We sell rack power distribution units that can watch for water, and data-room customers are asking for a leak sensor that plugs into them.
We need a water leak detection rope sensor: a long sensing rope that lies on the floor, a small alarm box, and the leads that join them to the unit.

1. Volume is 5,000 a year. Landed cost is to be under €16, with tooling spread over the first 10,000 sets.
2. At least 9 m of rope must sense. A loop round four racks takes 7.2 m, and the rest runs along pipes.
3. The rope, with its end and joints, must pass through 8 mm gaps under rack plinths and turn corners of 50 mm radius.
4. It lies on concrete or on bare, earthed metal trays. Dry metal must not set it off. A 50 mm puddle of tap water must, on either floor.
5. The unit has two six-position modular jacks (RJ11 pattern). One gives 5 V DC at up to 100 mA, with 0 V (tied to earth) on position 2 and +5 V on position 5. The other reads a volt-free contact across positions 3 and 4, at up to 24 V and 0.4 A. It can be set to alert on opening or on closing.
6. A leak must also sound at the box. A cut rope, lost power or a pulled plug must never read as "all well".
7. The unit's jack and the start of the rope may be 1.6 m apart.
8. The box goes on a panel above the floor, which has four M4 tapped holes at 37 × 99 mm. The space, centred on the holes, is 65 mm wide, 170 mm long and 30 mm high, including any fitting that stands out, but not the leads.
9. The box sees 0 to 50 °C, damp air and the odd drip. Its housing must be rated UL 94 V-0.
10. A 30 N pull on any lead, where it enters the box, must not reach the electrical joints inside.

# The design

The rope lies in the wet and the electronics stay above it, so I treat them as two problems joined by a lead. The awkward requirements are the earthed tray, the faults that must never look healthy, and the 30 N pull.

**Sensing on an earthed floor**

Two bare wires on a wicking braid detect water by conduction. If I ran them straight along a 4.8 mm braid, a 50 mm corner would stretch the outer one by about 2.4/50, or 4.8%. I wind them as parallel helices instead, one turn every 12.5 mm, so each wire passes from the outside to the inside of the bend within a few millimetres. The electrodes are 0.3 mm stainless steel, to resist corrosion. A 10 m rope needs 15.7 m of each, about 15.7 × 0.72/0.071 = 160 ohms, which is little beside the 10 kilohms I put in each line. An open mesh of 0.3 mm filaments holds them off dry metal and brings the rope to 5.7 mm.

A 50 mm puddle covers about 78 mm of each wire. Immersed in tap water of 20 ohm-metres, that gives 20 × ln(32)/(π × 0.078), or about 280 ohms. A merely damp braid conducts far worse, but a hundredfold rise is still only 28 kilohms.

To notice a cut, I could bring both electrodes back on two more conductors, which means a four-core lead and more splices. A 2.2 megohm resistor across the far ends would do it with two, but only while the braid is dry: damp of about 2 megohms would pass for the resistor and hide the cut. I put a diode there instead. Water conducts both ways and a diode only one, so a small controller reads the rope in each direction in turn. It accepts either direction as the diode's, so the diode can't be fitted the wrong way round.

Against the diode, one electrode is fed from 5 V through 470 kilohms, and I watch that feed point. Dry, it sits near 5 V. Below 2.40 V, water of about 0.41 megohm, it is a leak. Watching the return electrode would miss current that escapes into an earthed tray; watching the feed catches both paths.

Along the diode, 5 V goes straight to one line, and I watch the voltage across the other line's 10 kilohms. With the rope whole, that is 10 × (5 − 0.55)/20.3 = 2.2 V. Below 1.8 V, it is a break. On a cut rope, damp too weak to count as a leak gives at most 5 × 10/(20 + 410) = 0.12 V, so it can't hide the cut. Water would have to bridge the cut itself with under 4.4 kilohms, and water that good also joins the two electrodes, 5 mm apart on the same braid, far below 0.41 megohm: a leak.

**A contact that fails open**

An ordinary optocoupler won't carry 0.4 A, so I use a relay with a contact rated at 24 V and 0.5 A. Pulling it in only on a leak would save current, but then a dead box reads as healthy. I hold it in while all is well and set the unit to alert on opening. Lost power, a pulled plug or plugs in each other's jacks then all read as open. If the controller stalls, its watchdog resets it, which drops the relay too. I allow 0.35 W for the electronics, which is 70 mA at 5 V. A buzzer sounds for water only. The board is drawn bare: the controller, resistors, relay and buzzer aren't in the model yet, and have to be chosen to fit below it.

**The box between four given holes**

The panel holes are 99 mm apart and the countersinks for their screws 8 mm across, which leaves 91 mm between them. A box that enclosed the screws would have to be opened on site to mount it. I make the cover 86 mm long and put the screws in flanges outside it, with 2.5 mm between each countersink and the cover. The base comes to 112 × 56 mm.

The height is 25 mm: 3 mm of base, 11.9 mm for parts, a 1.6 mm board, 6.5 mm bosses and a 2 mm roof. The board hangs under the roof with its parts downward. If it sat on the base, ten soldered cores would have to bridge the two halves as the box closed. This way the cover carries the board and cables, and the base only closes the box and mounts it.

I could split the box at the height of the cable entries and save the tool's slides, but then cables and seals would lie loose until closing, with a seam running past each of them. Whole holes in the end walls cost two slides. The sound slots draw with the same slide as the far hole.

Tall posts down from the roof would be slender and hard to core. Instead, hollow towers rise from the base to meet short bosses, so one 2.2 × 8 mm thread-forming screw serves all eight places. One board screw is offset by 4 mm, so the board fits only one way.

**Keeping a tug off the solder**

A clamp bar at each end would add a moulding and more screws. I hang a narrow pocket from the roof behind each entry and draw a standard cable tie round the cable inside it. A notch passes the cable but not the tie. At 30 N, 9.5 mm below the roof, the moment is 285 N·mm. The pocket's root, about 10.3 × 5.2 mm outside with 1.26 mm walls, has a section modulus near 41 mm³, so the stress is about 7 MPa against roughly 40 for ABS. The lips beside the notch work harder: at the twin lead each takes 15 N about 1.5 mm from the pocket's side, or 22 N·mm on a section of 6.5 × 1.1 mm, which is still under 20 MPa.

**What gets a tool and what is bought**

With tooling spread over 10,000 sets, each €1,000 costs €0.10 a set. A stock box would need four openings cut in every one, and separate clamps, so I mould the cover and base in flame-rated ABS. The base has every feature along one axis and needs no slides. The two flat cables need a shaped opening and bend relief, so they get a moulded boot in thermoplastic elastomer. The round-cored twin lead doesn't justify another tool; it pierces a standard blind grommet.

Rope, flat telephone cable, modular plugs, crimps, heat-shrink, ties and screws are all bought. The power cable is 0.95 m and the contact cable 1 m, both with 0.14 mm² cores. The twin lead is about 0.9 m: nine folded passes of some 80 mm, plus its ends.

Stainless solders badly, so the electrodes are crimped. At the lead the two crimps are staggered, with a thin sleeve on the wire that passes its neighbour's crimp. Adhesive-lined heat-shrink seals the splice and the tip, and is 6.5 mm across at its widest. The diode lies across the rope's end, so its leads bend right beside its glass body, which may crack. A diode that cracks open reads as a break, but the bends are still to be tested.

**Order of assembly**

The sound membrane goes behind its slots, then the grommet and boot into the end walls. The cables are threaded, soldered to the board, and the board is screwed in. The ties are drawn tight and the base is screwed on. Marker sleeves and plugs go on only now, since a 9.65 mm plug can't pass the boot. The rope is then spliced, its end diode crimped and both sleeves shrunk.

**Check against the brief**

1. Cost: not costed; quotes for parts, tools, assembly and freight have to be summed against €16 before release. The slide-free base, single screw type, bought grommet and ties, and absence of a gasket serve it.
2. Sensing length: met, 10 m less 22 mm under the sleeves, against 9 m.
3. The 8 mm gap: met, 6.5 mm at the sleeves. The 50 mm corner: to be tested.
4. Dry tray and puddle: to be tested on both floors.
5. Jacks: met for fit and wiring, with 6P4C plugs. The currents aren't shown: 70 mA is an allowance against 100 mA, to be summed from the chosen parts, and the relay must carry its 0.5 A against 0.4 A.
6. Cut rope: met by calculation, on a dry or a damp braid, since a cut leaves 0.12 V at most where a whole rope gives 2.2 V, or else reads as a leak. Loudness, lost power, a pulled plug and the diode's tight lead bends: to be tested. The contact also can't tell a leak from a fault; only the buzzer does. The unit's jack reads just the one contact.
7. Reach: met, about 0.95 + 0.9 = 1.85 m by the shorter cable, against 1.6 m.
8. Panel and space: met, with holes at 37 × 99 mm and 56 × 133 × 25 mm over the boot, whose tip is 77 mm from the centre of the holes, with 85 allowed, as are 65 mm of width and 30 mm of height.
9. V-0 housing: not shown yet. The cover and base are specified in V-0 ABS, but the grade's UL listing has to cover walls as thin as theirs, down to 1 mm at the cover's tie pockets. The boot and grommet carry no such rating, and need V-0 grades unless the buyer, still to be asked, doesn't count them as housing. Temperature, damp and drips: to be tested. The membrane covers the slots, but the seam has no gasket, so the box must stay above any flood.
10. Pull: the pockets hold by calculation. The ties' grip on the cables is to be tested.

design.py (build123d, millimetres) builds the pieces and their assembly, and ends with product, the parts list, where each made piece names the folder of its shop programs. Its other words: bodies: what moves as one, the first standing still; joins: how the copies of a body hold; joints: a tree, each at 0 in the pose drawn; flexible: thin and springy; stops: copies that meet at the end of a range; cables: drawn only; order: each copy with the way it comes from, and how far; show: about six seconds of the product at work; flexes: a piece that bends as the hinge; in_place: wound, tied or threaded where it sits; yearly: how many are made in a year; spec: the ratings, loads, sizes and flows of such a product; tools: tool points with their payload.

FILE: design.py
"""Water leak detection rope sensor: a 10 m sensing rope, its alarm box and two host cables, as packed."""

from itertools import pairwise
from math import copysign, cos, radians, sin, tan, tau

from build123d import *


# Cover
BOX_W, BOX_L, COVER_H, WALL = 55, 86, 22, 2
CORNER_R, EDGE_R, ROOT_R, DRAFT, BOSS_DRAFT = 4, 1.5, 0.5, 1, 0.5
ENTRY_H = 10.5  # both cable entries, above the rim
SOUND_X, SOUND_L, SOUND_W, SOUND_PITCH = 14, 6, 1.6, 3.6  # two sound slots in the far wall
MEMBRANE_D, MEMBRANE_T = 12, 0.3  # behind the slots, it keeps drips out
CASE_SCREWS = [(x, y) for x in (-18, 18) for y in (-34, 34)]
BOSS_D, BOSS_H, PILOT_D, PILOT_FLOOR, PILOT_MOUTH = 4.4, 6.5, 1.8, 1.5, 0.3  # for the case screws and the board screws
POCKET_Y, POCKET_W, POCKET_L, POCKET_R, POCKET_H, POCKET_WALL = 35, 8, 2.9, 0.8, 15, 1  # one for each anchor tie

# Base
BASE_W, BASE_T, BASE_R, BASE_EDGE_R, BASE_DRAFT = 56, 3, 3, 0.6, 2
FLANGE_L, FLANGE_TIP_W = 13, 46
MOUNT_X, MOUNT_Y, MOUNT_D, MOUNT_SINK_D = 37, 99, 4.3, 8  # for M4 countersunk screws, DIN 965
SLOT_L, SLOT_W = 15, 3.5
LIP_T, LIP_H, LIP_PLAY = 1.4, 1.5, 0.25  # locates the cover
TOWER_D, TOWER_BORE, TOWER_FLOOR, CASE_CLEAR_D = 7.8, 5, 2, 2.6  # hollow towers carry the case screws up to the bosses

# Board, parts downward under the roof
BOARD_W, BOARD_L, BOARD_T, BOARD_R, BOARD_HOLE_D = 46, 58, 1.6, 2, 2.7
BOARD_SCREWS = [(-18, 25), (18, 25), (-18, -25), (14, -25)]  # one is offset, so that the board fits one way only
BOARD_BOSSES = [(-x, y) for x, y in BOARD_SCREWS]
FLAT_PAD_PITCH, LEAD_PAD_PITCH, PAD_Y, FIRST_PAD_X = 3.7, 4.5, 24, 2.2
POWER_PADS = [(FIRST_PAD_X + n * FLAT_PAD_PITCH, PAD_Y) for n in range(4)]
CONTACT_PADS = [(-x, y) for x, y in POWER_PADS]
LEAD_PADS = [(side * LEAD_PAD_PITCH / 2, -PAD_Y) for side in (1, -1)]

# Thread-forming screws
SCREW_D, SCREW_L, SCREW_HEAD_D, SCREW_HEAD_H = 2.2, 8, 4.2, 1.8

# Grommet, boot and anchors
GROMMET_D, GROMMET_HOLE_D, GROMMET_LIP, GROMMET_R = 9, 6.5, 2, 1.6
BOOT_L, BOOT_ROOT_D, BOOT_TIP_D, BOOT_BEAD_D, BOOT_BEAD_R = 34, 8, 7.4, 9, 1.2
BOOT_HOLE_D, BOOT_SQUEEZE, BOOT_FLANGE_D, BOOT_LIP, BOOT_PLAY = 9, 0.2, 12, 1.5, 0.2
BOOT_NOSE_D, BOOT_NOSE_L, BOOT_BARB_D, BOOT_BARB_L = 8.4, 3, 10.8, 0.6  # a cone that starts smaller than the hole
TIE_W, TIE_T, TIE_BITE, TIE_HEAD = 2.5, 1, 0.3, (3.5, 4.5, 4)

# Flat cables and their plugs: 6P4C modular plug, TIA-1096
FLAT_W, FLAT_T, CORE_D, CONTACT_PITCH = 5, 2.3, 0.9, 1.02
PLUG_W, PLUG_H, PLUG_L, PLUG_GRIP, PLUG_NOSE, PLUG_EDGE = 9.65, 6.6, 12.5, 6.5, 0.6, 0.3
STRAIN_WINDOW, CONTACT_GROOVE = (6, 2.4, 3), (0.5, 2, 4.2)
LATCH_W, LATCH_TAIL_W, LATCH_T, LATCH_L, LATCH_SHOULDER = 6, 3.25, 0.7, 14, 4.5
LATCH_ROOT, LATCH_LIFT, LATCH_ANGLE, LATCH_TRAVEL = 1.5, 1, 9, 10.5
LATCH_AT = Vector(0, -PLUG_H / 2 - LATCH_LIFT, PLUG_L - LATCH_ROOT)
BLADE_T, BLADE_L, BLADE_SUNK = 0.35, 3, 0.5
MARKER_L, MARKER_GAPS, MARKER_SHRINK, SLEEVE_T = 26, (11, 5), 0.05, 0.4
JACKET_END, SLACK_RUN, SLACK_DROP = 32, 3, 5  # where the jackets end inside the box, and each core's loop of slack

# Rope, splice and twin lead
BRAID_D, ELECTRODE_D, MESH_D, BRAID_LEAD = 4.8, 0.3, 0.3, 12.5
ROPE_D = BRAID_D + ELECTRODE_D + 2 * MESH_D  # the electrodes lie half sunk in the braid, and the mesh over them
SPLICE_L, SPLICE_GRIP, TIP_L, TIP_GRIP, TIP_PINCH = 48, 15, 24, 7, 6
BARREL_D, BARREL_BORE, BARREL_L, BARREL_AT, BARREL_GAP = 2.2, 1, 8, (13, 22), 0.5  # staggered crimps
ELECTRODE_SLEEVE_D, ELECTRODE_SLEEVE_L = 0.9, 12  # on the electrode that passes the other's crimp
DIODE_D, DIODE_L, DIODE_WIRE_D = 1.8, 3.2, 0.45  # across the electrodes, in the end sleeve
LEAD_D, TWIST_TIE_D, HANK_TIE_D = 2, 1, 14.5

UP, ACROSS, ON_FLOOR = (0, 0, 1), (1, 0, 0), (Align.CENTER, Align.CENTER, Align.MIN)
ENTRY_Z = BASE_T + ENTRY_H
ENTRY_Y = BOX_L / 2 - ENTRY_H * tan(radians(DRAFT))
BOSS_Z = BASE_T + COVER_H - WALL - BOSS_H
SLEEVE_R = ROPE_D / 2 + SLEEVE_T
BUNDLES = {-1: (2 * LEAD_D, LEAD_D), 1: (2 * FLAT_T, FLAT_W)}  # width and height of what enters by the near and the far wall

# How the cables lie. Rows are (place, direction of the cable's width).
SPAN_STEPS = 3  # sections from one row to the next
POWER_RUN = [((-4, 86, 13.5), UP), ((-12, 91, 13), UP), ((-31, 100, 11.5), UP), ((-68, 119, 8), UP), ((-118, 143, 5), UP),
             ((-160, 158, 3.5), UP), ((-220, 169, 3.5), UP), ((-283, 178, 7), UP),
             ((-370, 165, 5), UP), ((-410, 105, 3), UP), ((-375, 45, 3), UP), ((-310, -12, 5), UP),
             ((-260, -63, 7), (-1, -1, 3)), ((-237, -87, 5), (-1, -1, 2)), ((-205, -103, 3), (0, -1, 1)), ((-182, -104, 4), (0, -1, 1))]
CONTACT_RUN = [((-2, 87.5, 13.5), UP), ((-11, 93.5, 13), UP), ((-30, 103, 12), UP), ((-67, 123, 10), UP), ((-117, 147, 8), UP),
               ((-159, 162, 7), UP), ((-220, 172, 4), UP), ((-283, 182, 7), UP),
               ((-375, 170, 5), UP), ((-418, 105, 3), UP), ((-378, 30, 3), UP), ((-305, -45, 4), UP),
               ((-256, -103, 6), UP), ((-235, -127, 4), UP), ((-200, -142, 3), UP), ((-172, -145, 4), UP)]
LEAD_IN = [((1, -54, 13.5), ACROSS), ((-1, -63, 13), ACROSS), ((-9, -74, 12), (1, -1, 1)), ((-23, -82, 10.5), (0, -1, 2)),
           ((-39, -73, 10), UP), ((-56, -67, 11), (0, 1, 2)), ((-71, -73, 13), (1, 1, 2))]
LEAD_OUT = [((-78, -135, 13), (1, 0, 1)), ((-71, -143, 8), (1, 1, 2)), ((-61, -142, 4), (0, 1, 2)), ((-51, -137, 3), (-1, 1, 2)),
            ((-44, -129, 3), (-2, 1, 1))]
HANK_PASSES = [(-4, 3), (-4, -3), (-4, 1), (-4, -1), (0, 1), (0, -1), (0, 3), (0, -3), (4, 3)]  # each run's place in the tie
HANK_ENTRY, HANK_REACH, HANK_BULGE = (-5, 4), 32, 4
ROPE_IN, ROPE_OUT = [(-31.5, -45, 3), (-31, -10, 3), (-35, 27, 3), (-52, 68, 3)], [(-252, -10, 3.5)]
COIL_CENTRE, COIL_STEP = Vector(-152, 20), 60
COIL = [  # (radius, height) at each step round the coil, a turn to a line
    (99, 4), (87, 10), (74, 9), (76, 4), (93, 3), (101, 3),
    (87, 3), (70, 3), (60, 4), (63, 8), (73, 8), (80, 4),
    (77, 4), (70, 9), (67, 9), (70, 7), (79, 8), (88, 9),
    (89, 10), (83, 6), (83, 3), (88, 4), (95, 9), (98, 13),
    (93, 5), (76, 3), (66, 3), (66, 3), (70, 3), (74, 4),
    (76, 10), (76, 14), (75, 15), (76, 10), (84, 5), (87, 3),
    (83, 8), (78, 8), (76, 3), (82, 6), (89, 10), (93, 16),
    (96, 19), (99, 14), (97, 11), (93, 10), (93, 15), (90, 23),
    (87, 27), (84, 28), (75, 23), (64, 16), (65, 10), (76, 10),
    (80, 14), (82, 16), (86, 15), (90, 15), (86, 15), (84, 14),
    (85, 15), (89, 15), (92, 15), (94, 19), (87, 21), (76, 17),
    (71, 13), (70, 15), (69, 15), (70, 13), (69, 15), (68, 14),
    (67, 17), (74, 21), (80, 18), (80, 14), (74, 18), (76, 23),
    (89, 19), (94, 11), (92, 8), (86, 11), (80, 20), (78, 29),
    (81, 29), (78, 29), (72, 28), (69, 22), (62, 16), (61, 17),
    (67, 23), (81, 22), (86, 21), (77, 21), (68, 21), (67, 21),
    (78, 22), (93, 23), (100, 23), (87, 23), (73, 25), (71, 25),
    (84, 22), (95, 18), (93, 21), (79, 29), (67, 28), (63, 26),
    (73, 24), (87, 23), (94, 27), (92, 30), (86, 28), (85, 21),
    (93, 14), (99, 7), (100, 3),
]
COIL_TIE = [(77, 1), (70, 4.5), (67, 10), (66.5, 19), (71, 26), (79, 32), (88, 31), (100, 18), (99, 8), (93, 3), (85, 1)]  # (radius, height)
COIL_TIE_KNOT, COIL_TIE_ENDS = COIL_TIE[2], [(63, 3, -14), (65, 5, -17)]


def lying(place, heading, roll=0):
    """A frame on a cable: z along it, x across its width, level until it is rolled."""
    return Plane(Pos(place) * Rot(Z=heading + 90) * Rot(X=90) * Rot(Z=roll))


BOARD_AT = Plane(Pos(Z=BOSS_Z) * Rot(Y=180))
GROMMET_AT = lying((0, -ENTRY_Y, ENTRY_Z), -90)
BOOT_AT = lying((0, ENTRY_Y, ENTRY_Z), 90, 90)
ANCHORS_AT = {side: lying((0, side * POCKET_Y, ENTRY_Z), 90, 180) for side in BUNDLES}
MEMBRANE_AT = Pos(SOUND_X, ENTRY_Y - WALL, ENTRY_Z) * Rot(X=90 + DRAFT)
POWER_AT = lying((-127, -92.5, 5.6), 14, 110)
CONTACT_AT = lying((-127, -128, PLUG_W / 2), 31, 90)
PLUGS_AT = [POWER_AT.location, CONTACT_AT.location * Rot(Z=180)]
SPLICE_AT = lying((-41, -117, SLEEVE_R), 81)
TIP_AT = lying((-248.5, -38, SLEEVE_R), -82, 90)
HANK_AT = lying((-79, -122.5, 10), -106, 45)
COIL_TIE_AT = Plane(COIL_CENTRE, x_dir=(0, 1, 0), z_dir=ACROSS)
CORES = [(n - 1.5) * CONTACT_PITCH for n in range(4)]
BARRELS = [Vector(side * BARREL_D / 2, 0, z) for side, z in zip((-1, 1), BARREL_AT)]
ELECTRODE_SLEEVE_AT = SPLICE_AT.location * Pos(BARRELS[0]) * Pos(Z=BARREL_L + BARREL_GAP)
TIP_BARRELS = [Vector(side * (ROPE_D - BARREL_D) / 2, 0, TIP_GRIP + BARREL_GAP) for side in (-1, 1)]
DIODE_AT = Plane(TIP_AT.location * Pos(Z=TIP_BARRELS[0].Z + BARREL_L + BARREL_GAP + DIODE_D / 2) * Rot(Y=90))


def lay(start, rows, end):
    """Frames along a cable that leaves one frame, passes through the rows and enters another."""
    rows = [(start.origin, start.x_dir), *rows, (end.origin, end.x_dir)]
    path = Spline(*[place for place, _ in rows], tangents=(start.z_dir, end.z_dir), tangent_scalars=(1, 1))
    marks = [(path.param_at_point(place), Vector(width).normalized()) for place, width in rows]
    frames = []
    for (u0, width0), (u1, width1) in pairwise(marks):
        for n in range(SPAN_STEPS):
            u, width = u0 + (u1 - u0) * n / SPAN_STEPS, width0 + (width1 - width0) * n / SPAN_STEPS
            frames.append(Plane(path @ u, x_dir=(path % u).cross(width).cross(path % u), z_dir=path % u))
    return [*frames, end]


def flat_run(side, rows, plug, marker_gap):
    """From inside the box, through the boot and the marker, into the plug."""
    entry = BOOT_AT.shift_origin(BOOT_AT.from_local_coords((0, side * FLAT_T / 2)))
    free = lay(entry.offset(BOOT_L), rows, plug.offset(-marker_gap - MARKER_L))
    return [entry.offset(JACKET_END - ENTRY_Y), *free, plug.offset(PLUG_GRIP)]


def hank_rows():
    """The twin lead folded to and fro through its tie, in loops that nest."""
    def swell(x, y, way):
        return [(x, y + copysign(HANK_BULGE * share, y), way * HANK_REACH * share) for share in (0.5, 1)]

    places = swell(*HANK_ENTRY, -1)[::-1]
    for n, ((x0, y0), (x1, y1)) in enumerate(pairwise(HANK_PASSES)):
        way = (-1) ** n
        tip = ((x0 + x1) / 2, (y0 + y1) / 2, way * (HANK_REACH + HANK_BULGE + abs(y0 - y1)))
        places += [(x0, y0, 0), *swell(x0, y0, way), tip, *swell(x1, y1, way)[::-1]]
    return [(HANK_AT.from_local_coords(place), HANK_AT.x_dir) for place in [*places, (*HANK_PASSES[-1], 0)]]


POWER_FRAMES = flat_run(-1, POWER_RUN, POWER_AT, MARKER_GAPS[0])
CONTACT_FRAMES = flat_run(1, CONTACT_RUN, CONTACT_AT, MARKER_GAPS[1])
LEAD_FRAMES = [GROMMET_AT.offset(JACKET_END - ENTRY_Y), *lay(GROMMET_AT.offset(GROMMET_LIP), LEAD_IN + hank_rows() + LEAD_OUT, SPLICE_AT)]
ROPE_AXIS = Spline(SPLICE_AT.offset(SPLICE_L - SPLICE_GRIP).origin, SPLICE_AT.offset(SPLICE_L).origin, *ROPE_IN,
                   *[COIL_CENTRE + Vector(r, 0, z).rotate(Axis.Z, COIL_STEP * n) for n, (r, z) in enumerate(COIL, 1)],
                   *ROPE_OUT, TIP_AT.origin, TIP_AT.offset(TIP_GRIP).origin)
QUARTER_TURNS = 4 * round(ROPE_AXIS.length / BRAID_LEAD)  # of a strand round the rope
ROPE_STEPS = [(ROPE_AXIS @ (n / QUARTER_TURNS), ROPE_AXIS % (n / QUARTER_TURNS)) for n in range(QUARTER_TURNS + 1)]


def cover_outside():
    """The cover as a solid block, rim at z = 0."""
    with BuildPart() as block:
        with BuildSketch():
            RectangleRounded(BOX_W, BOX_L, CORNER_R)
        extrude(amount=COVER_H, taper=DRAFT)
        fillet(block.edges().group_by(Axis.Z)[-1], EDGE_R)
    return block.part


def cover_room():
    """The room in the cover, round its bosses and tie pockets."""
    roof = COVER_H - WALL
    seats, mouths = Plane.XY.offset(roof - BOSS_H), Plane.XY.offset(roof - POCKET_H)
    with BuildPart() as room:
        with BuildSketch():
            RectangleRounded(BOX_W - 2 * WALL, BOX_L - 2 * WALL, CORNER_R - WALL)
        extrude(amount=roof, taper=DRAFT)
        with BuildSketch(seats), Locations(*CASE_SCREWS, *BOARD_BOSSES):
            Circle(BOSS_D / 2)
        extrude(amount=BOSS_H, taper=-BOSS_DRAFT, mode=Mode.SUBTRACT)
        with BuildSketch(mouths), GridLocations(0, 2 * POCKET_Y, 1, 2):
            RectangleRounded(POCKET_W + 2 * POCKET_WALL, POCKET_L + 2 * POCKET_WALL, POCKET_R + POCKET_WALL)
        extrude(amount=POCKET_H, taper=-BOSS_DRAFT, mode=Mode.SUBTRACT)
        with BuildSketch(mouths), GridLocations(0, 2 * POCKET_Y, 1, 2):
            RectangleRounded(POCKET_W, POCKET_L, POCKET_R)
        extrude(amount=POCKET_H, taper=BOSS_DRAFT)
        fillet(room.edges().group_by(Axis.Z)[-1], ROOT_R)
        for side, (width, height) in BUNDLES.items():  # a notch through each pocket passes the cable, but not its tie
            with BuildSketch(Plane.XY.offset(ENTRY_H + height / 2)), Locations((0, side * POCKET_Y)):
                Rectangle(width, POCKET_L + 4 * POCKET_WALL)
            extrude(amount=-ENTRY_H, taper=-BOSS_DRAFT)
        with BuildSketch(seats), Locations(*CASE_SCREWS, *BOARD_BOSSES):
            Circle(PILOT_D / 2)
        extrude(amount=BOSS_H + WALL - PILOT_FLOOR, taper=BOSS_DRAFT)
        with Locations(seats), Locations(*CASE_SCREWS, *BOARD_BOSSES):
            Cone(PILOT_D / 2 + PILOT_MOUTH, 0, PILOT_D + 2 * PILOT_MOUTH, align=ON_FLOOR)
    return room.part


def cover_openings(side):
    """The holes of the near (-1) or far (1) end wall, as pins that stand out on both sides of it."""
    with BuildPart() as pins:
        with BuildSketch(Plane((0, side * ENTRY_Y, ENTRY_H), x_dir=ACROSS, z_dir=(0, side, 0))):
            Circle((BOOT_HOLE_D if side > 0 else GROMMET_HOLE_D) / 2)
            if side > 0:
                with Locations((SOUND_X, 0)), GridLocations(0, SOUND_PITCH, 1, 2):
                    SlotOverall(SOUND_L, SOUND_W)
        extrude(amount=2 * WALL, both=True)
    return pins.part


def make_cover():
    with BuildPart() as cover:
        add(cover_outside())
        add([cover_room(), cover_openings(-1), cover_openings(1)], mode=Mode.SUBTRACT)
    return cover.part


def case_screw_holes():
    """From under the base, up its towers."""
    seat = BOSS_Z - TOWER_FLOOR
    with BuildPart() as holes:
        for top, d, depth in ((seat, TOWER_BORE, seat), (BOSS_Z, CASE_CLEAR_D, TOWER_FLOOR)):
            with BuildSketch(Plane.XY.offset(top)), Locations(*CASE_SCREWS):
                Circle(d / 2)
            extrude(amount=-depth, taper=-DRAFT)
    return holes.part


def make_base():
    with BuildPart() as base:
        with BuildSketch() as outline:
            half = [(BASE_W / 2, BOX_L / 2), (FLANGE_TIP_W / 2, BOX_L / 2 + FLANGE_L)]
            half += [(-x, y) for x, y in reversed(half)]
            Polygon(*half, *[(-x, -y) for x, y in half], align=None)
            fillet(outline.vertices(), BASE_R)
        extrude(amount=BASE_T, taper=BASE_DRAFT)
        fillet(base.edges().group_by(Axis.Z)[-1], BASE_EDGE_R)
        top, inset = Plane.XY.offset(BASE_T), 2 * (WALL + LIP_PLAY)
        with BuildSketch(top):
            RectangleRounded(BOX_W - inset, BOX_L - inset, CORNER_R - WALL)
        extrude(amount=LIP_H, taper=BASE_DRAFT)
        with BuildSketch(top):
            RectangleRounded(BOX_W - inset - 2 * LIP_T, BOX_L - inset - 2 * LIP_T, CORNER_R - WALL - LIP_T)
        extrude(amount=LIP_H, taper=-BASE_DRAFT, mode=Mode.SUBTRACT)
        with BuildSketch(Plane.XY.offset(BOSS_Z)), Locations(*CASE_SCREWS):
            Circle(TOWER_D / 2)
        extrude(amount=BASE_T - BOSS_Z, taper=-DRAFT)
        fillet(base.faces().filter_by(Plane.XY).group_by(Axis.Z)[1].sort_by(SortBy.AREA)[-1].edges(), ROOT_R / 2)
        with BuildSketch():
            with GridLocations(0, MOUNT_Y, 1, 2):
                SlotOverall(SLOT_L, SLOT_W)
        extrude(amount=BASE_T, taper=-BASE_DRAFT, mode=Mode.SUBTRACT)
        with Locations(top), GridLocations(MOUNT_X, MOUNT_Y, 2, 2):
            CounterSinkHole(MOUNT_D / 2, MOUNT_SINK_D / 2, counter_sink_angle=90)
        add(case_screw_holes(), mode=Mode.SUBTRACT)
    return base.part


def make_board():
    with BuildPart() as board:
        with BuildSketch():
            RectangleRounded(BOARD_W, BOARD_L, BOARD_R)
            with Locations(*BOARD_SCREWS):
                Circle(BOARD_HOLE_D / 2, mode=Mode.SUBTRACT)
        extrude(amount=BOARD_T)
    return board.part


def turned(*profile):
    """A round piece from its half section (radius, z)."""
    with BuildPart() as piece:
        with BuildSketch(Plane.XZ):
            Polygon(*profile, align=None)
        revolve(axis=Axis.Z)
    return piece.part


def boot_bore():
    """Shaped to the two flat cables, which go in at its wide inner end."""
    with BuildPart() as bore:
        with BuildSketch(Plane.XY.offset(BOOT_L)):
            RectangleRounded(FLAT_W + BOOT_PLAY, 2 * FLAT_T + BOOT_PLAY, (FLAT_T + BOOT_PLAY) / 2)
        extrude(amount=-(BOOT_L + WALL + BOOT_NOSE_L), taper=-BOSS_DRAFT)
    return bore.part


def make_boot():
    """Pushed in by its flange, until the barb springs out behind the far wall, whose outside is z = 0."""
    flange, neck, barb, back = BOOT_FLANGE_D / 2, (BOOT_HOLE_D + BOOT_SQUEEZE) / 2, BOOT_BARB_D / 2, -WALL - BOOT_NOSE_L
    with BuildPart() as boot:
        with BuildSketch(Plane.XZ):
            Polygon((0, back), (BOOT_NOSE_D / 2, back), (barb, -WALL - BOOT_BARB_L), (barb, -WALL), (neck, -WALL), (neck, 0),
                    (flange, 0), (flange, BOOT_LIP), (BOOT_ROOT_D / 2, BOOT_LIP), (BOOT_TIP_D / 2, BOOT_L - BOOT_BEAD_R),
                    (BOOT_BEAD_D / 2 - BOOT_BEAD_R, BOOT_L), (0, BOOT_L), align=None)
            with Locations((BOOT_BEAD_D / 2 - BOOT_BEAD_R, BOOT_L - BOOT_BEAD_R)):
                Circle(BOOT_BEAD_R)
        revolve(axis=Axis.Z)
        add(boot_bore(), mode=Mode.SUBTRACT)
    return boot.part

def make_grommet():
    """A blind grommet, as it closes round the lead that pierces it."""
    with BuildPart() as grommet:
        with Locations((0, 0, -WALL / 2)):
            Cylinder(GROMMET_D / 2, WALL + 2 * GROMMET_LIP)
        fillet(grommet.edges().filter_by(GeomType.CIRCLE), GROMMET_R)
        with BuildSketch():
            Circle(GROMMET_D)
            Circle(GROMMET_HOLE_D / 2, mode=Mode.SUBTRACT)
        extrude(amount=-WALL, mode=Mode.SUBTRACT)
        with BuildSketch():
            SlotOverall(*BUNDLES[-1])
        extrude(amount=WALL + GROMMET_LIP, both=True, mode=Mode.SUBTRACT)
    return grommet.part

def make_anchor(width, height, radius):
    """A cable tie drawn tight round a bundle, its tail cut off. Its band lies in a pocket of the cover, and its head in the pocket's notch."""
    width, height, radius = width - TIE_BITE, height - TIE_BITE, radius - TIE_BITE / 2
    with BuildPart() as tie:
        with BuildSketch():
            RectangleRounded(width + 2 * TIE_T, height + 2 * TIE_T, radius + TIE_T)
            RectangleRounded(width, height, radius, mode=Mode.SUBTRACT)
        extrude(amount=TIE_W / 2, both=True)
        with Locations((0, height / 2 + TIE_T / 2, 0)):
            Box(*TIE_HEAD, align=(Align.CENTER, Align.MIN, Align.CENTER))
    return tie.part


def make_screw():
    return turned((0, SCREW_HEAD_H), (SCREW_HEAD_D / 3, SCREW_HEAD_H), (SCREW_HEAD_D / 2, 0.6 * SCREW_HEAD_H), (SCREW_HEAD_D / 2, 0),
                  (SCREW_D / 2, 0), (SCREW_D / 2, 0.8 * SCREW_D - SCREW_L), (0.1 * SCREW_D, -SCREW_L), (0, -SCREW_L))


def make_membrane():
    with BuildPart() as membrane:
        Cylinder(MEMBRANE_D / 2, MEMBRANE_T, align=ON_FLOOR)
    return membrane.part


def make_flat_cable(frames):
    """The sheath of a flat cable, round its four cores."""
    with BuildSketch() as section:
        SlotOverall(FLAT_W, FLAT_T)
        SlotOverall(4 * CONTACT_PITCH, CONTACT_PITCH, mode=Mode.SUBTRACT)
    sections = [frame * section.face() for frame in frames]
    spans = [sections[n:n + SPAN_STEPS + 1] for n in range(1, len(sections) - 2, SPAN_STEPS)]
    lengths = [loft(span) for span in (sections[:2], *spans, sections[-2:])]
    with BuildPart() as jacket:
        add(lengths)
    return jacket.part


def make_marker():
    with BuildPart() as marker:
        with BuildSketch():
            SlotOverall(FLAT_W + SLEEVE_T, FLAT_T + SLEEVE_T)
            SlotOverall(FLAT_W - MARKER_SHRINK, FLAT_T - MARKER_SHRINK, mode=Mode.SUBTRACT)
        extrude(amount=-MARKER_L)
    return marker.part


def make_blade():
    """A plug's contact; its teeth pierce the core."""
    with BuildPart() as blade:
        with Locations((0, 0, PLUG_L - PLUG_NOSE)):
            Box(BLADE_T, PLUG_H / 2 - BLADE_SUNK, BLADE_L, align=(Align.CENTER, Align.MIN, Align.MAX))
    return blade.part


def make_plug():
    """6P4C modular plug: rear face at z = 0, contacts toward +y, latch toward -y."""
    with BuildPart() as plug:
        Box(PLUG_W, PLUG_H, PLUG_L, align=ON_FLOOR)
        chamfer(plug.edges().filter_by(Axis.Z), PLUG_EDGE)
        with BuildSketch():
            SlotOverall(FLAT_W, FLAT_T)
        extrude(amount=PLUG_GRIP, mode=Mode.SUBTRACT)
        Box(4 * CONTACT_PITCH, CORE_D, PLUG_L - PLUG_NOSE, align=ON_FLOOR, mode=Mode.SUBTRACT)
        with Locations((0, PLUG_H / 2, PLUG_GRIP / 2)):  # the window of the crimped strain bar
            Box(*STRAIN_WINDOW, mode=Mode.SUBTRACT)
        with Locations((0, PLUG_H / 2, PLUG_L - BLADE_L / 2)), GridLocations(CONTACT_PITCH, 0, 6, 1):  # the jack's wires run in these grooves
            Box(*CONTACT_GROOVE, mode=Mode.SUBTRACT)
        with Locations(*[(x, 0) for x in CORES]):
            add(make_blade(), mode=Mode.SUBTRACT)
        with Locations((0, -PLUG_H / 2, PLUG_L)):
            Box(LATCH_W, 2 * LATCH_LIFT, LATCH_ROOT, align=(Align.CENTER, Align.CENTER, Align.MAX))
    return plug.part


def make_latch():
    """The plug's springy latch, from its root; its shoulders catch in the jack."""
    with BuildPart() as latch:
        with BuildSketch(Plane(Pos(LATCH_AT) * Rot(X=-90 - LATCH_ANGLE))):
            Rectangle(LATCH_W, LATCH_SHOULDER, align=(Align.CENTER, Align.MIN))
            Rectangle(LATCH_TAIL_W, LATCH_L, align=(Align.CENTER, Align.MIN))
        extrude(amount=LATCH_T)
    return latch.part


def make_splice_sleeve():
    """As shrunk: over the lead, the two crimps and the rope."""
    bore = [(LEAD_D, 0), (LEAD_D, BARREL_AT[0] - 4), (BARREL_D, BARREL_AT[0]), (BARREL_D, BARREL_AT[1] + BARREL_L),
            (ROPE_D / 2, SPLICE_L - SPLICE_GRIP), (ROPE_D / 2, SPLICE_L)]
    return turned(*bore, *[(r + SLEEVE_T, z) for r, z in reversed(bore)])


def make_tube(d, bore, length):
    return turned((bore / 2, 0), (d / 2, 0), (d / 2, length), (bore / 2, length))


def make_diode():
    with BuildPart() as diode:
        Cylinder(DIODE_D / 2, DIODE_L)
        fillet(diode.edges().filter_by(GeomType.CIRCLE), DIODE_D / 4)
    return diode.part


def make_end_sleeve():
    """As shrunk over the rope, the end diode and its crimps, its tip pinched shut while hot."""
    with BuildPart() as sleeve:
        Cylinder(SLEEVE_R, TIP_L - TIP_PINCH, align=ON_FLOOR)
        with BuildSketch(Plane.XY.offset(TIP_L - TIP_PINCH)):
            Circle(SLEEVE_R)
        with BuildSketch(Plane.XY.offset(TIP_L - TIP_PINCH / 2)):
            Ellipse(SLEEVE_R, 2 * SLEEVE_T)
        loft()
        extrude(sleeve.faces().sort_by(Axis.Z)[-1], TIP_PINCH / 2)
        Cylinder(ROPE_D / 2, TIP_L - TIP_PINCH, align=ON_FLOOR, mode=Mode.SUBTRACT)
    return sleeve.part


def make_coil_tie():
    """A twist tie round the coil, with its two ends pointing inward."""
    loop = Spline(*COIL_TIE, periodic=True)
    with BuildPart() as tie:
        for run in (loop.trim(0, 0.5), loop.trim(0.5, 1), *[Line(COIL_TIE_KNOT, end) for end in COIL_TIE_ENDS]):
            with BuildSketch(run ^ 0):
                Circle(TWIST_TIE_D / 2)
            sweep(path=run)
    return tie.part


def make_hank_tie():
    with BuildPart() as tie:
        Torus(HANK_TIE_D / 2, TWIST_TIE_D / 2)
    return tie.part


def station(frame, across=0, along=0):
    return ["frame", frame.from_local_coords((across, 0, along)), frame.z_dir]


def core(name, d, colour, pad, frames, across, end):
    """One conductor, from its pad on the board along its cable to its crimp or blade."""
    start = BOARD_AT.from_local_coords((*pad, BOARD_T))
    way = Vector(-start.X, copysign(JACKET_END - PAD_Y, start.Y))
    slack = ["frame", start + (way.X / 2, copysign(SLACK_RUN, way.Y), -SLACK_DROP), way.normalized()]
    return {"name": name, "d": d, "finish": f"{colour} plastic",
            "through": [["frame", start, BOARD_AT.z_dir], slack, *[station(frame, across) for frame in frames], end]}


def strand(radius, hand, phase):
    """A wire or filament that winds round the rope's braid, right-handed (1) or left-handed (-1)."""
    stations = []
    for n, (centre, along) in enumerate(ROPE_STEPS[1:-1]):
        side = Vector(UP).cross(along).normalized()
        angle = phase + hand * n * tau / 4
        out = side * cos(angle) + along.cross(side) * sin(angle)
        way = (along * BRAID_LEAD + along.cross(out) * hand * tau * radius).normalized()
        stations.append(["frame", [round(v, 2) for v in centre + out * radius], [round(v, 2) for v in way]])
    return stations


if __name__ == "__main__":
    screw, marker, barrel = make_screw(), make_marker(), make_tube(BARREL_D, BARREL_BORE, BARREL_L)
    plug, latch, blade = make_plug(), make_latch(), make_blade()
    assembly = Compound(children=[
        Pos(Z=BASE_T) * make_cover(),  # Cover-1
        Location() * make_base(),  # Base-1
        BOARD_AT * make_board(),  # Circuit board-1
        *[BOARD_AT.location * Pos(x, y, BOARD_T) * screw for x, y in BOARD_SCREWS],  # Board screw
        *[Pos(x, y, BOSS_Z - TOWER_FLOOR) * Rot(X=180) * screw for x, y in CASE_SCREWS],  # Case screw
        GROMMET_AT * make_grommet(),  # Grommet-1
        BOOT_AT * make_boot(),  # Cable boot-1
        MEMBRANE_AT * make_membrane(),  # Sound membrane-1
        ANCHORS_AT[-1] * make_anchor(*BUNDLES[-1], 0.45 * LEAD_D),  # Lead anchor-1
        ANCHORS_AT[1] * make_anchor(*BUNDLES[1], FLAT_T / 2),  # Cable anchor-1
        Location() * make_flat_cable(POWER_FRAMES),  # Power cable-1
        Location() * make_flat_cable(CONTACT_FRAMES),  # Contact cable-1
        *[place.offset(-gap) * marker for place, gap in zip((POWER_AT, CONTACT_AT), MARKER_GAPS)],  # Marker sleeve
        *[place * plug for place in PLUGS_AT],  # Plug
        *[place * latch for place in PLUGS_AT],  # Plug latch
        *[place * Pos(X=x) * blade for place in PLUGS_AT for x in CORES],  # Plug contact
        *[end.location * Pos(place) * barrel for end, places in ((SPLICE_AT, BARRELS), (TIP_AT, TIP_BARRELS)) for place in places],  # Crimp splice
        ELECTRODE_SLEEVE_AT * make_tube(ELECTRODE_SLEEVE_D, ELECTRODE_D, ELECTRODE_SLEEVE_L),  # Electrode sleeve-1
        DIODE_AT * make_diode(),  # End diode-1
        SPLICE_AT * make_splice_sleeve(),  # Splice sleeve-1
        TIP_AT * make_end_sleeve(),  # End sleeve-1
        COIL_TIE_AT * make_coil_tie(),  # Coil tie-1
        HANK_AT * make_hank_tie(),  # Lead tie-1
    ])

PLUG = "6P4C modular plug (RJ11), 50 V 1.5 A"
LATCHES = ("power latch", "contact latch")
product = {
    "name": "Water leak detection rope sensor",
    "yearly": 5000,
    "pieces": {
        "Cover": {"folder": "cover", "material": "ABS V0", "finish": "black plastic"},
        "Base": {"folder": "base", "material": "ABS V0", "finish": "black plastic"},
        "Circuit board": {"folder": "board", "material": "FR4", "finish": "green plastic"},
        "Cable boot": {"folder": "boot", "material": "TPE", "finish": "black rubber"},
        "Board screw": {"bought": "TAPPING 2.2x8"},
        "Case screw": {"bought": "TAPPING 2.2x8"},
        "Sound membrane": {"bought": "self-adhesive acoustic vent 12, water-repellent polyester, open over 8", "material": "PET", "finish": "black fabric", "flexible": True},
        "Grommet": {"bought": "blind grommet for a hole of 6.5 in a wall of 2", "material": "rubber EPDM", "finish": "black rubber"},
        "Lead anchor": {"bought": "cable tie 2.5 x 100", "material": "PA6", "finish": "white plastic"},
        "Cable anchor": {"bought": "cable tie 2.5 x 100", "material": "PA6", "finish": "white plastic"},
        "Power cable": {"bought": "flat telephone cable, 4 x 26 AWG (0.14 mm2), 0.95 m", "material": "PVC", "finish": "black plastic", "flexible": True},
        "Contact cable": {"bought": "flat telephone cable, 4 x 26 AWG (0.14 mm2), 1 m", "material": "PVC", "finish": "black plastic", "flexible": True},
        "Marker sleeve": {"bought": "heat-shrink marker sleeve 4.8 x 26", "material": "LDPE", "finish": "light grey plastic", "flexible": True},
        "Plug": {"bought": PLUG, "material": "PC", "finish": "clear"},
        "Plug latch": {"bought": PLUG, "material": "PC", "finish": "clear", "flexible": True},
        "Plug contact": {"bought": PLUG, "material": "phosphor bronze", "finish": "gold"},
        # A tinned barrel and its own shrunk sleeve, drawn as one; the electrode goes in folded double
        "Crimp splice": {"bought": "butt crimp 26 to 22 AWG, 8 long, sleeved", "material": "copper", "finish": "white plastic"},
        "Electrode sleeve": {"bought": "heat-shrink tube 0.6/0.3 x 12", "material": "LDPE", "finish": "white plastic", "flexible": True},
        "End diode": {"bought": "axial signal diode 75 V 0.15 A, DO-34, body up to 1.8 x 3.2", "material": "ceramic", "finish": "#c46a3a paint"},  # a glass body, weighed as ceramic
        "Splice sleeve": {"bought": "adhesive-lined heat-shrink tube 6/2 x 48", "material": "LDPE", "finish": "white plastic", "flexible": True},
        "End sleeve": {"bought": "adhesive-lined heat-shrink tube 6/2 x 24", "material": "LDPE", "finish": "white plastic", "flexible": True},
        "Coil tie": {"bought": "twist tie 150", "material": "PVC", "finish": "white plastic", "flexible": True},  # PVC on a steel wire
        "Lead tie": {"bought": "elastic band 12", "material": "rubber", "finish": "white rubber"},
    },
    "bodies": {"frame": [], "power latch": ["Plug latch-1"], "contact latch": ["Plug latch-2"]},
    "joins": [["Cable anchor-1", "Power cable-1", "tie"], ["Cable anchor-1", "Contact cable-1", "tie"], ["Sound membrane-1", "Cover-1", "glue"],
              ["Plug-1", "Power cable-1", "crimp"], ["Plug-2", "Contact cable-1", "crimp"],
              ["Marker sleeve-1", "Power cable-1", "press"], ["Marker sleeve-2", "Contact cable-1", "press"]],  # shrunk on with hot air
    "joints": [{"name": name, "type": "hinge", "on": "frame", "moves": name, "at": (place * Pos(LATCH_AT)).position, "axis": Plane(place).x_dir,
                "range": [0, LATCH_TRAVEL], "flexes": f"Plug latch-{n}"} for n, (name, place) in enumerate(zip(LATCHES, PLUGS_AT), 1)],
    "stops": [{"joint": name, "at": LATCH_TRAVEL, "between": [f"Plug latch-{n}", f"Plug-{n}"]} for n, name in enumerate(LATCHES, 1)],
    "show": [{"move": {name: angle}, "seconds": 1.5} for name in LATCHES for angle in (LATCH_TRAVEL, 0)],
    "spec": {"volts": 5, "watts": 0.35, "amps": {"Plug contact-4": 0.07, "Plug contact-6": 0.5},
             "mates": [["Plug-1", "RJ11 plug"], ["Plug-2", "RJ11 plug"], ["Base-1", f"holes {MOUNT_X} x {MOUNT_Y}"]],
             "loads": [{"on": anchor, "newtons": 30, "way": [0, side, 0]} for anchor, side in (("Lead anchor-1", -1), ("Cable anchor-1", 1))],
             # Both plugs come out alike, by finger; the box's mounting screws take a screwdriver
             "swap": {"pull": -POWER_AT.z_dir, "grip": "Plug-1", "release": "power latch", "tools": True}},
    "cables": [
        # The rope is bought on the reel: a wicking braid, and two electrodes that never cross and end at the diode
        {"name": "Sensing rope, 10 m", "d": BRAID_D, "finish": "#f3f1e4 fabric", "through": [["frame", *step] for step in ROPE_STEPS[::4]]},
        *[{"name": "Electrode", "d": ELECTRODE_D, "finish": "stainless steel",
           "through": [station(SPLICE_AT, at.X, at.Z + BARREL_L), station(SPLICE_AT, at.X, SPLICE_L - SPLICE_GRIP),
                       *strand(BRAID_D / 2, -1, phase), station(TIP_AT, end.X, end.Z)]}
          for at, end, phase in zip(BARRELS, TIP_BARRELS, (tau / 2, 0))],
        *[{"name": "Diode lead", "d": DIODE_WIRE_D, "finish": "tinned copper",
           "through": [station(TIP_AT, end.X, end.Z + BARREL_L), ["frame", DIODE_AT.offset(side * DIODE_L / 2).origin, DIODE_AT.z_dir * -side]]}
          for side, end in zip((-1, 1), TIP_BARRELS)],
        *[{"name": "Mesh", "d": MESH_D, "finish": "white plastic", "through": strand((ROPE_D - MESH_D) / 2, 1, phase)} for phase in (0, tau / 2)],
        *[core("Twin lead", LEAD_D, "white", pad, LEAD_FRAMES, side * LEAD_D / 2, station(SPLICE_AT, at.X, at.Z))
          for pad, side, at in zip(LEAD_PADS, (-1, 1), BARRELS)],
        # Both plugs are crimped alike, in the 6P4C colour order: black, red, green and yellow on positions 2 to 5.
        # Power cable: yellow +5 V, black 0 V. Contact cable: red to green is closed only while the rope is dry and whole and the box has power,
        # so a leak, a break, a pulled plug and plugs in each other's ports all open it; red to yellow is its opposite
        *[core("Flat cable core", CORE_D, colour, pad, frames, x, station(end, x, PLUG_L - PLUG_NOSE))
          for pads, frames, end, places in ((POWER_PADS, POWER_FRAMES, POWER_AT, CORES[::-1]), (CONTACT_PADS, CONTACT_FRAMES, CONTACT_AT, CORES))
          for colour, pad, x in zip(("black", "red", "green", "yellow"), pads, places)],
    ],
    "order": [
        {"put": ["Cover-1"]},
        {"put": ["Sound membrane-1"], "path": [[0, -2, 0], [0, 0, -25]]},
        {"put": ["Grommet-1"], "from": [0, -1, 0], "travel": 15},
        {"put": ["Cable boot-1"], "from": [0, 1, 0], "travel": 15},
        {"put": ["Power cable-1"], "in_place": "threaded"},
        {"put": ["Contact cable-1"], "in_place": "threaded"},
        {"put": ["Circuit board-1"], "from": [0, 0, -1], "travel": 25},  # with the ten cores soldered in
        {"put": [f"Board screw-{n}" for n in range(1, 5)], "from": [0, 0, -1], "travel": 25},
        {"put": ["Lead anchor-1", "Cable anchor-1"], "in_place": "tied"},  # each strap is led under its cable, through the pocket
        {"put": ["Base-1"], "from": [0, 0, -1], "travel": 25},
        {"put": [f"Case screw-{n}" for n in range(1, 5)], "from": [0, 0, -1], "travel": 30},
        {"put": ["Marker sleeve-1"], "from": POWER_AT.z_dir, "travel": 50},
        {"put": ["Marker sleeve-2"], "from": CONTACT_AT.z_dir, "travel": 50},
        {"put": ["Plug-1", "Plug latch-1", *[f"Plug contact-{n}" for n in range(1, 5)]], "from": POWER_AT.z_dir, "travel": 15},
        {"put": ["Plug-2", "Plug latch-2", *[f"Plug contact-{n}" for n in range(5, 9)]], "from": CONTACT_AT.z_dir, "travel": 15},
        # The splice sleeve waits on the lead while the barrels are slid onto the wire ends and crimped
        {"put": ["Electrode sleeve-1"], "from": -SPLICE_AT.z_dir, "travel": 15},
        {"put": [f"Crimp splice-{n}" for n in range(1, 5)], "from": UP, "travel": 15},
        {"put": ["End diode-1"], "from": TIP_AT.z_dir, "travel": 10},
        {"put": ["Splice sleeve-1"], "from": -SPLICE_AT.z_dir, "travel": 40},
        {"put": ["End sleeve-1"], "from": TIP_AT.z_dir, "travel": 25},
        {"put": ["Coil tie-1", "Lead tie-1"], "in_place": "tied"},  # the band is stretched over the hank
    ],
}
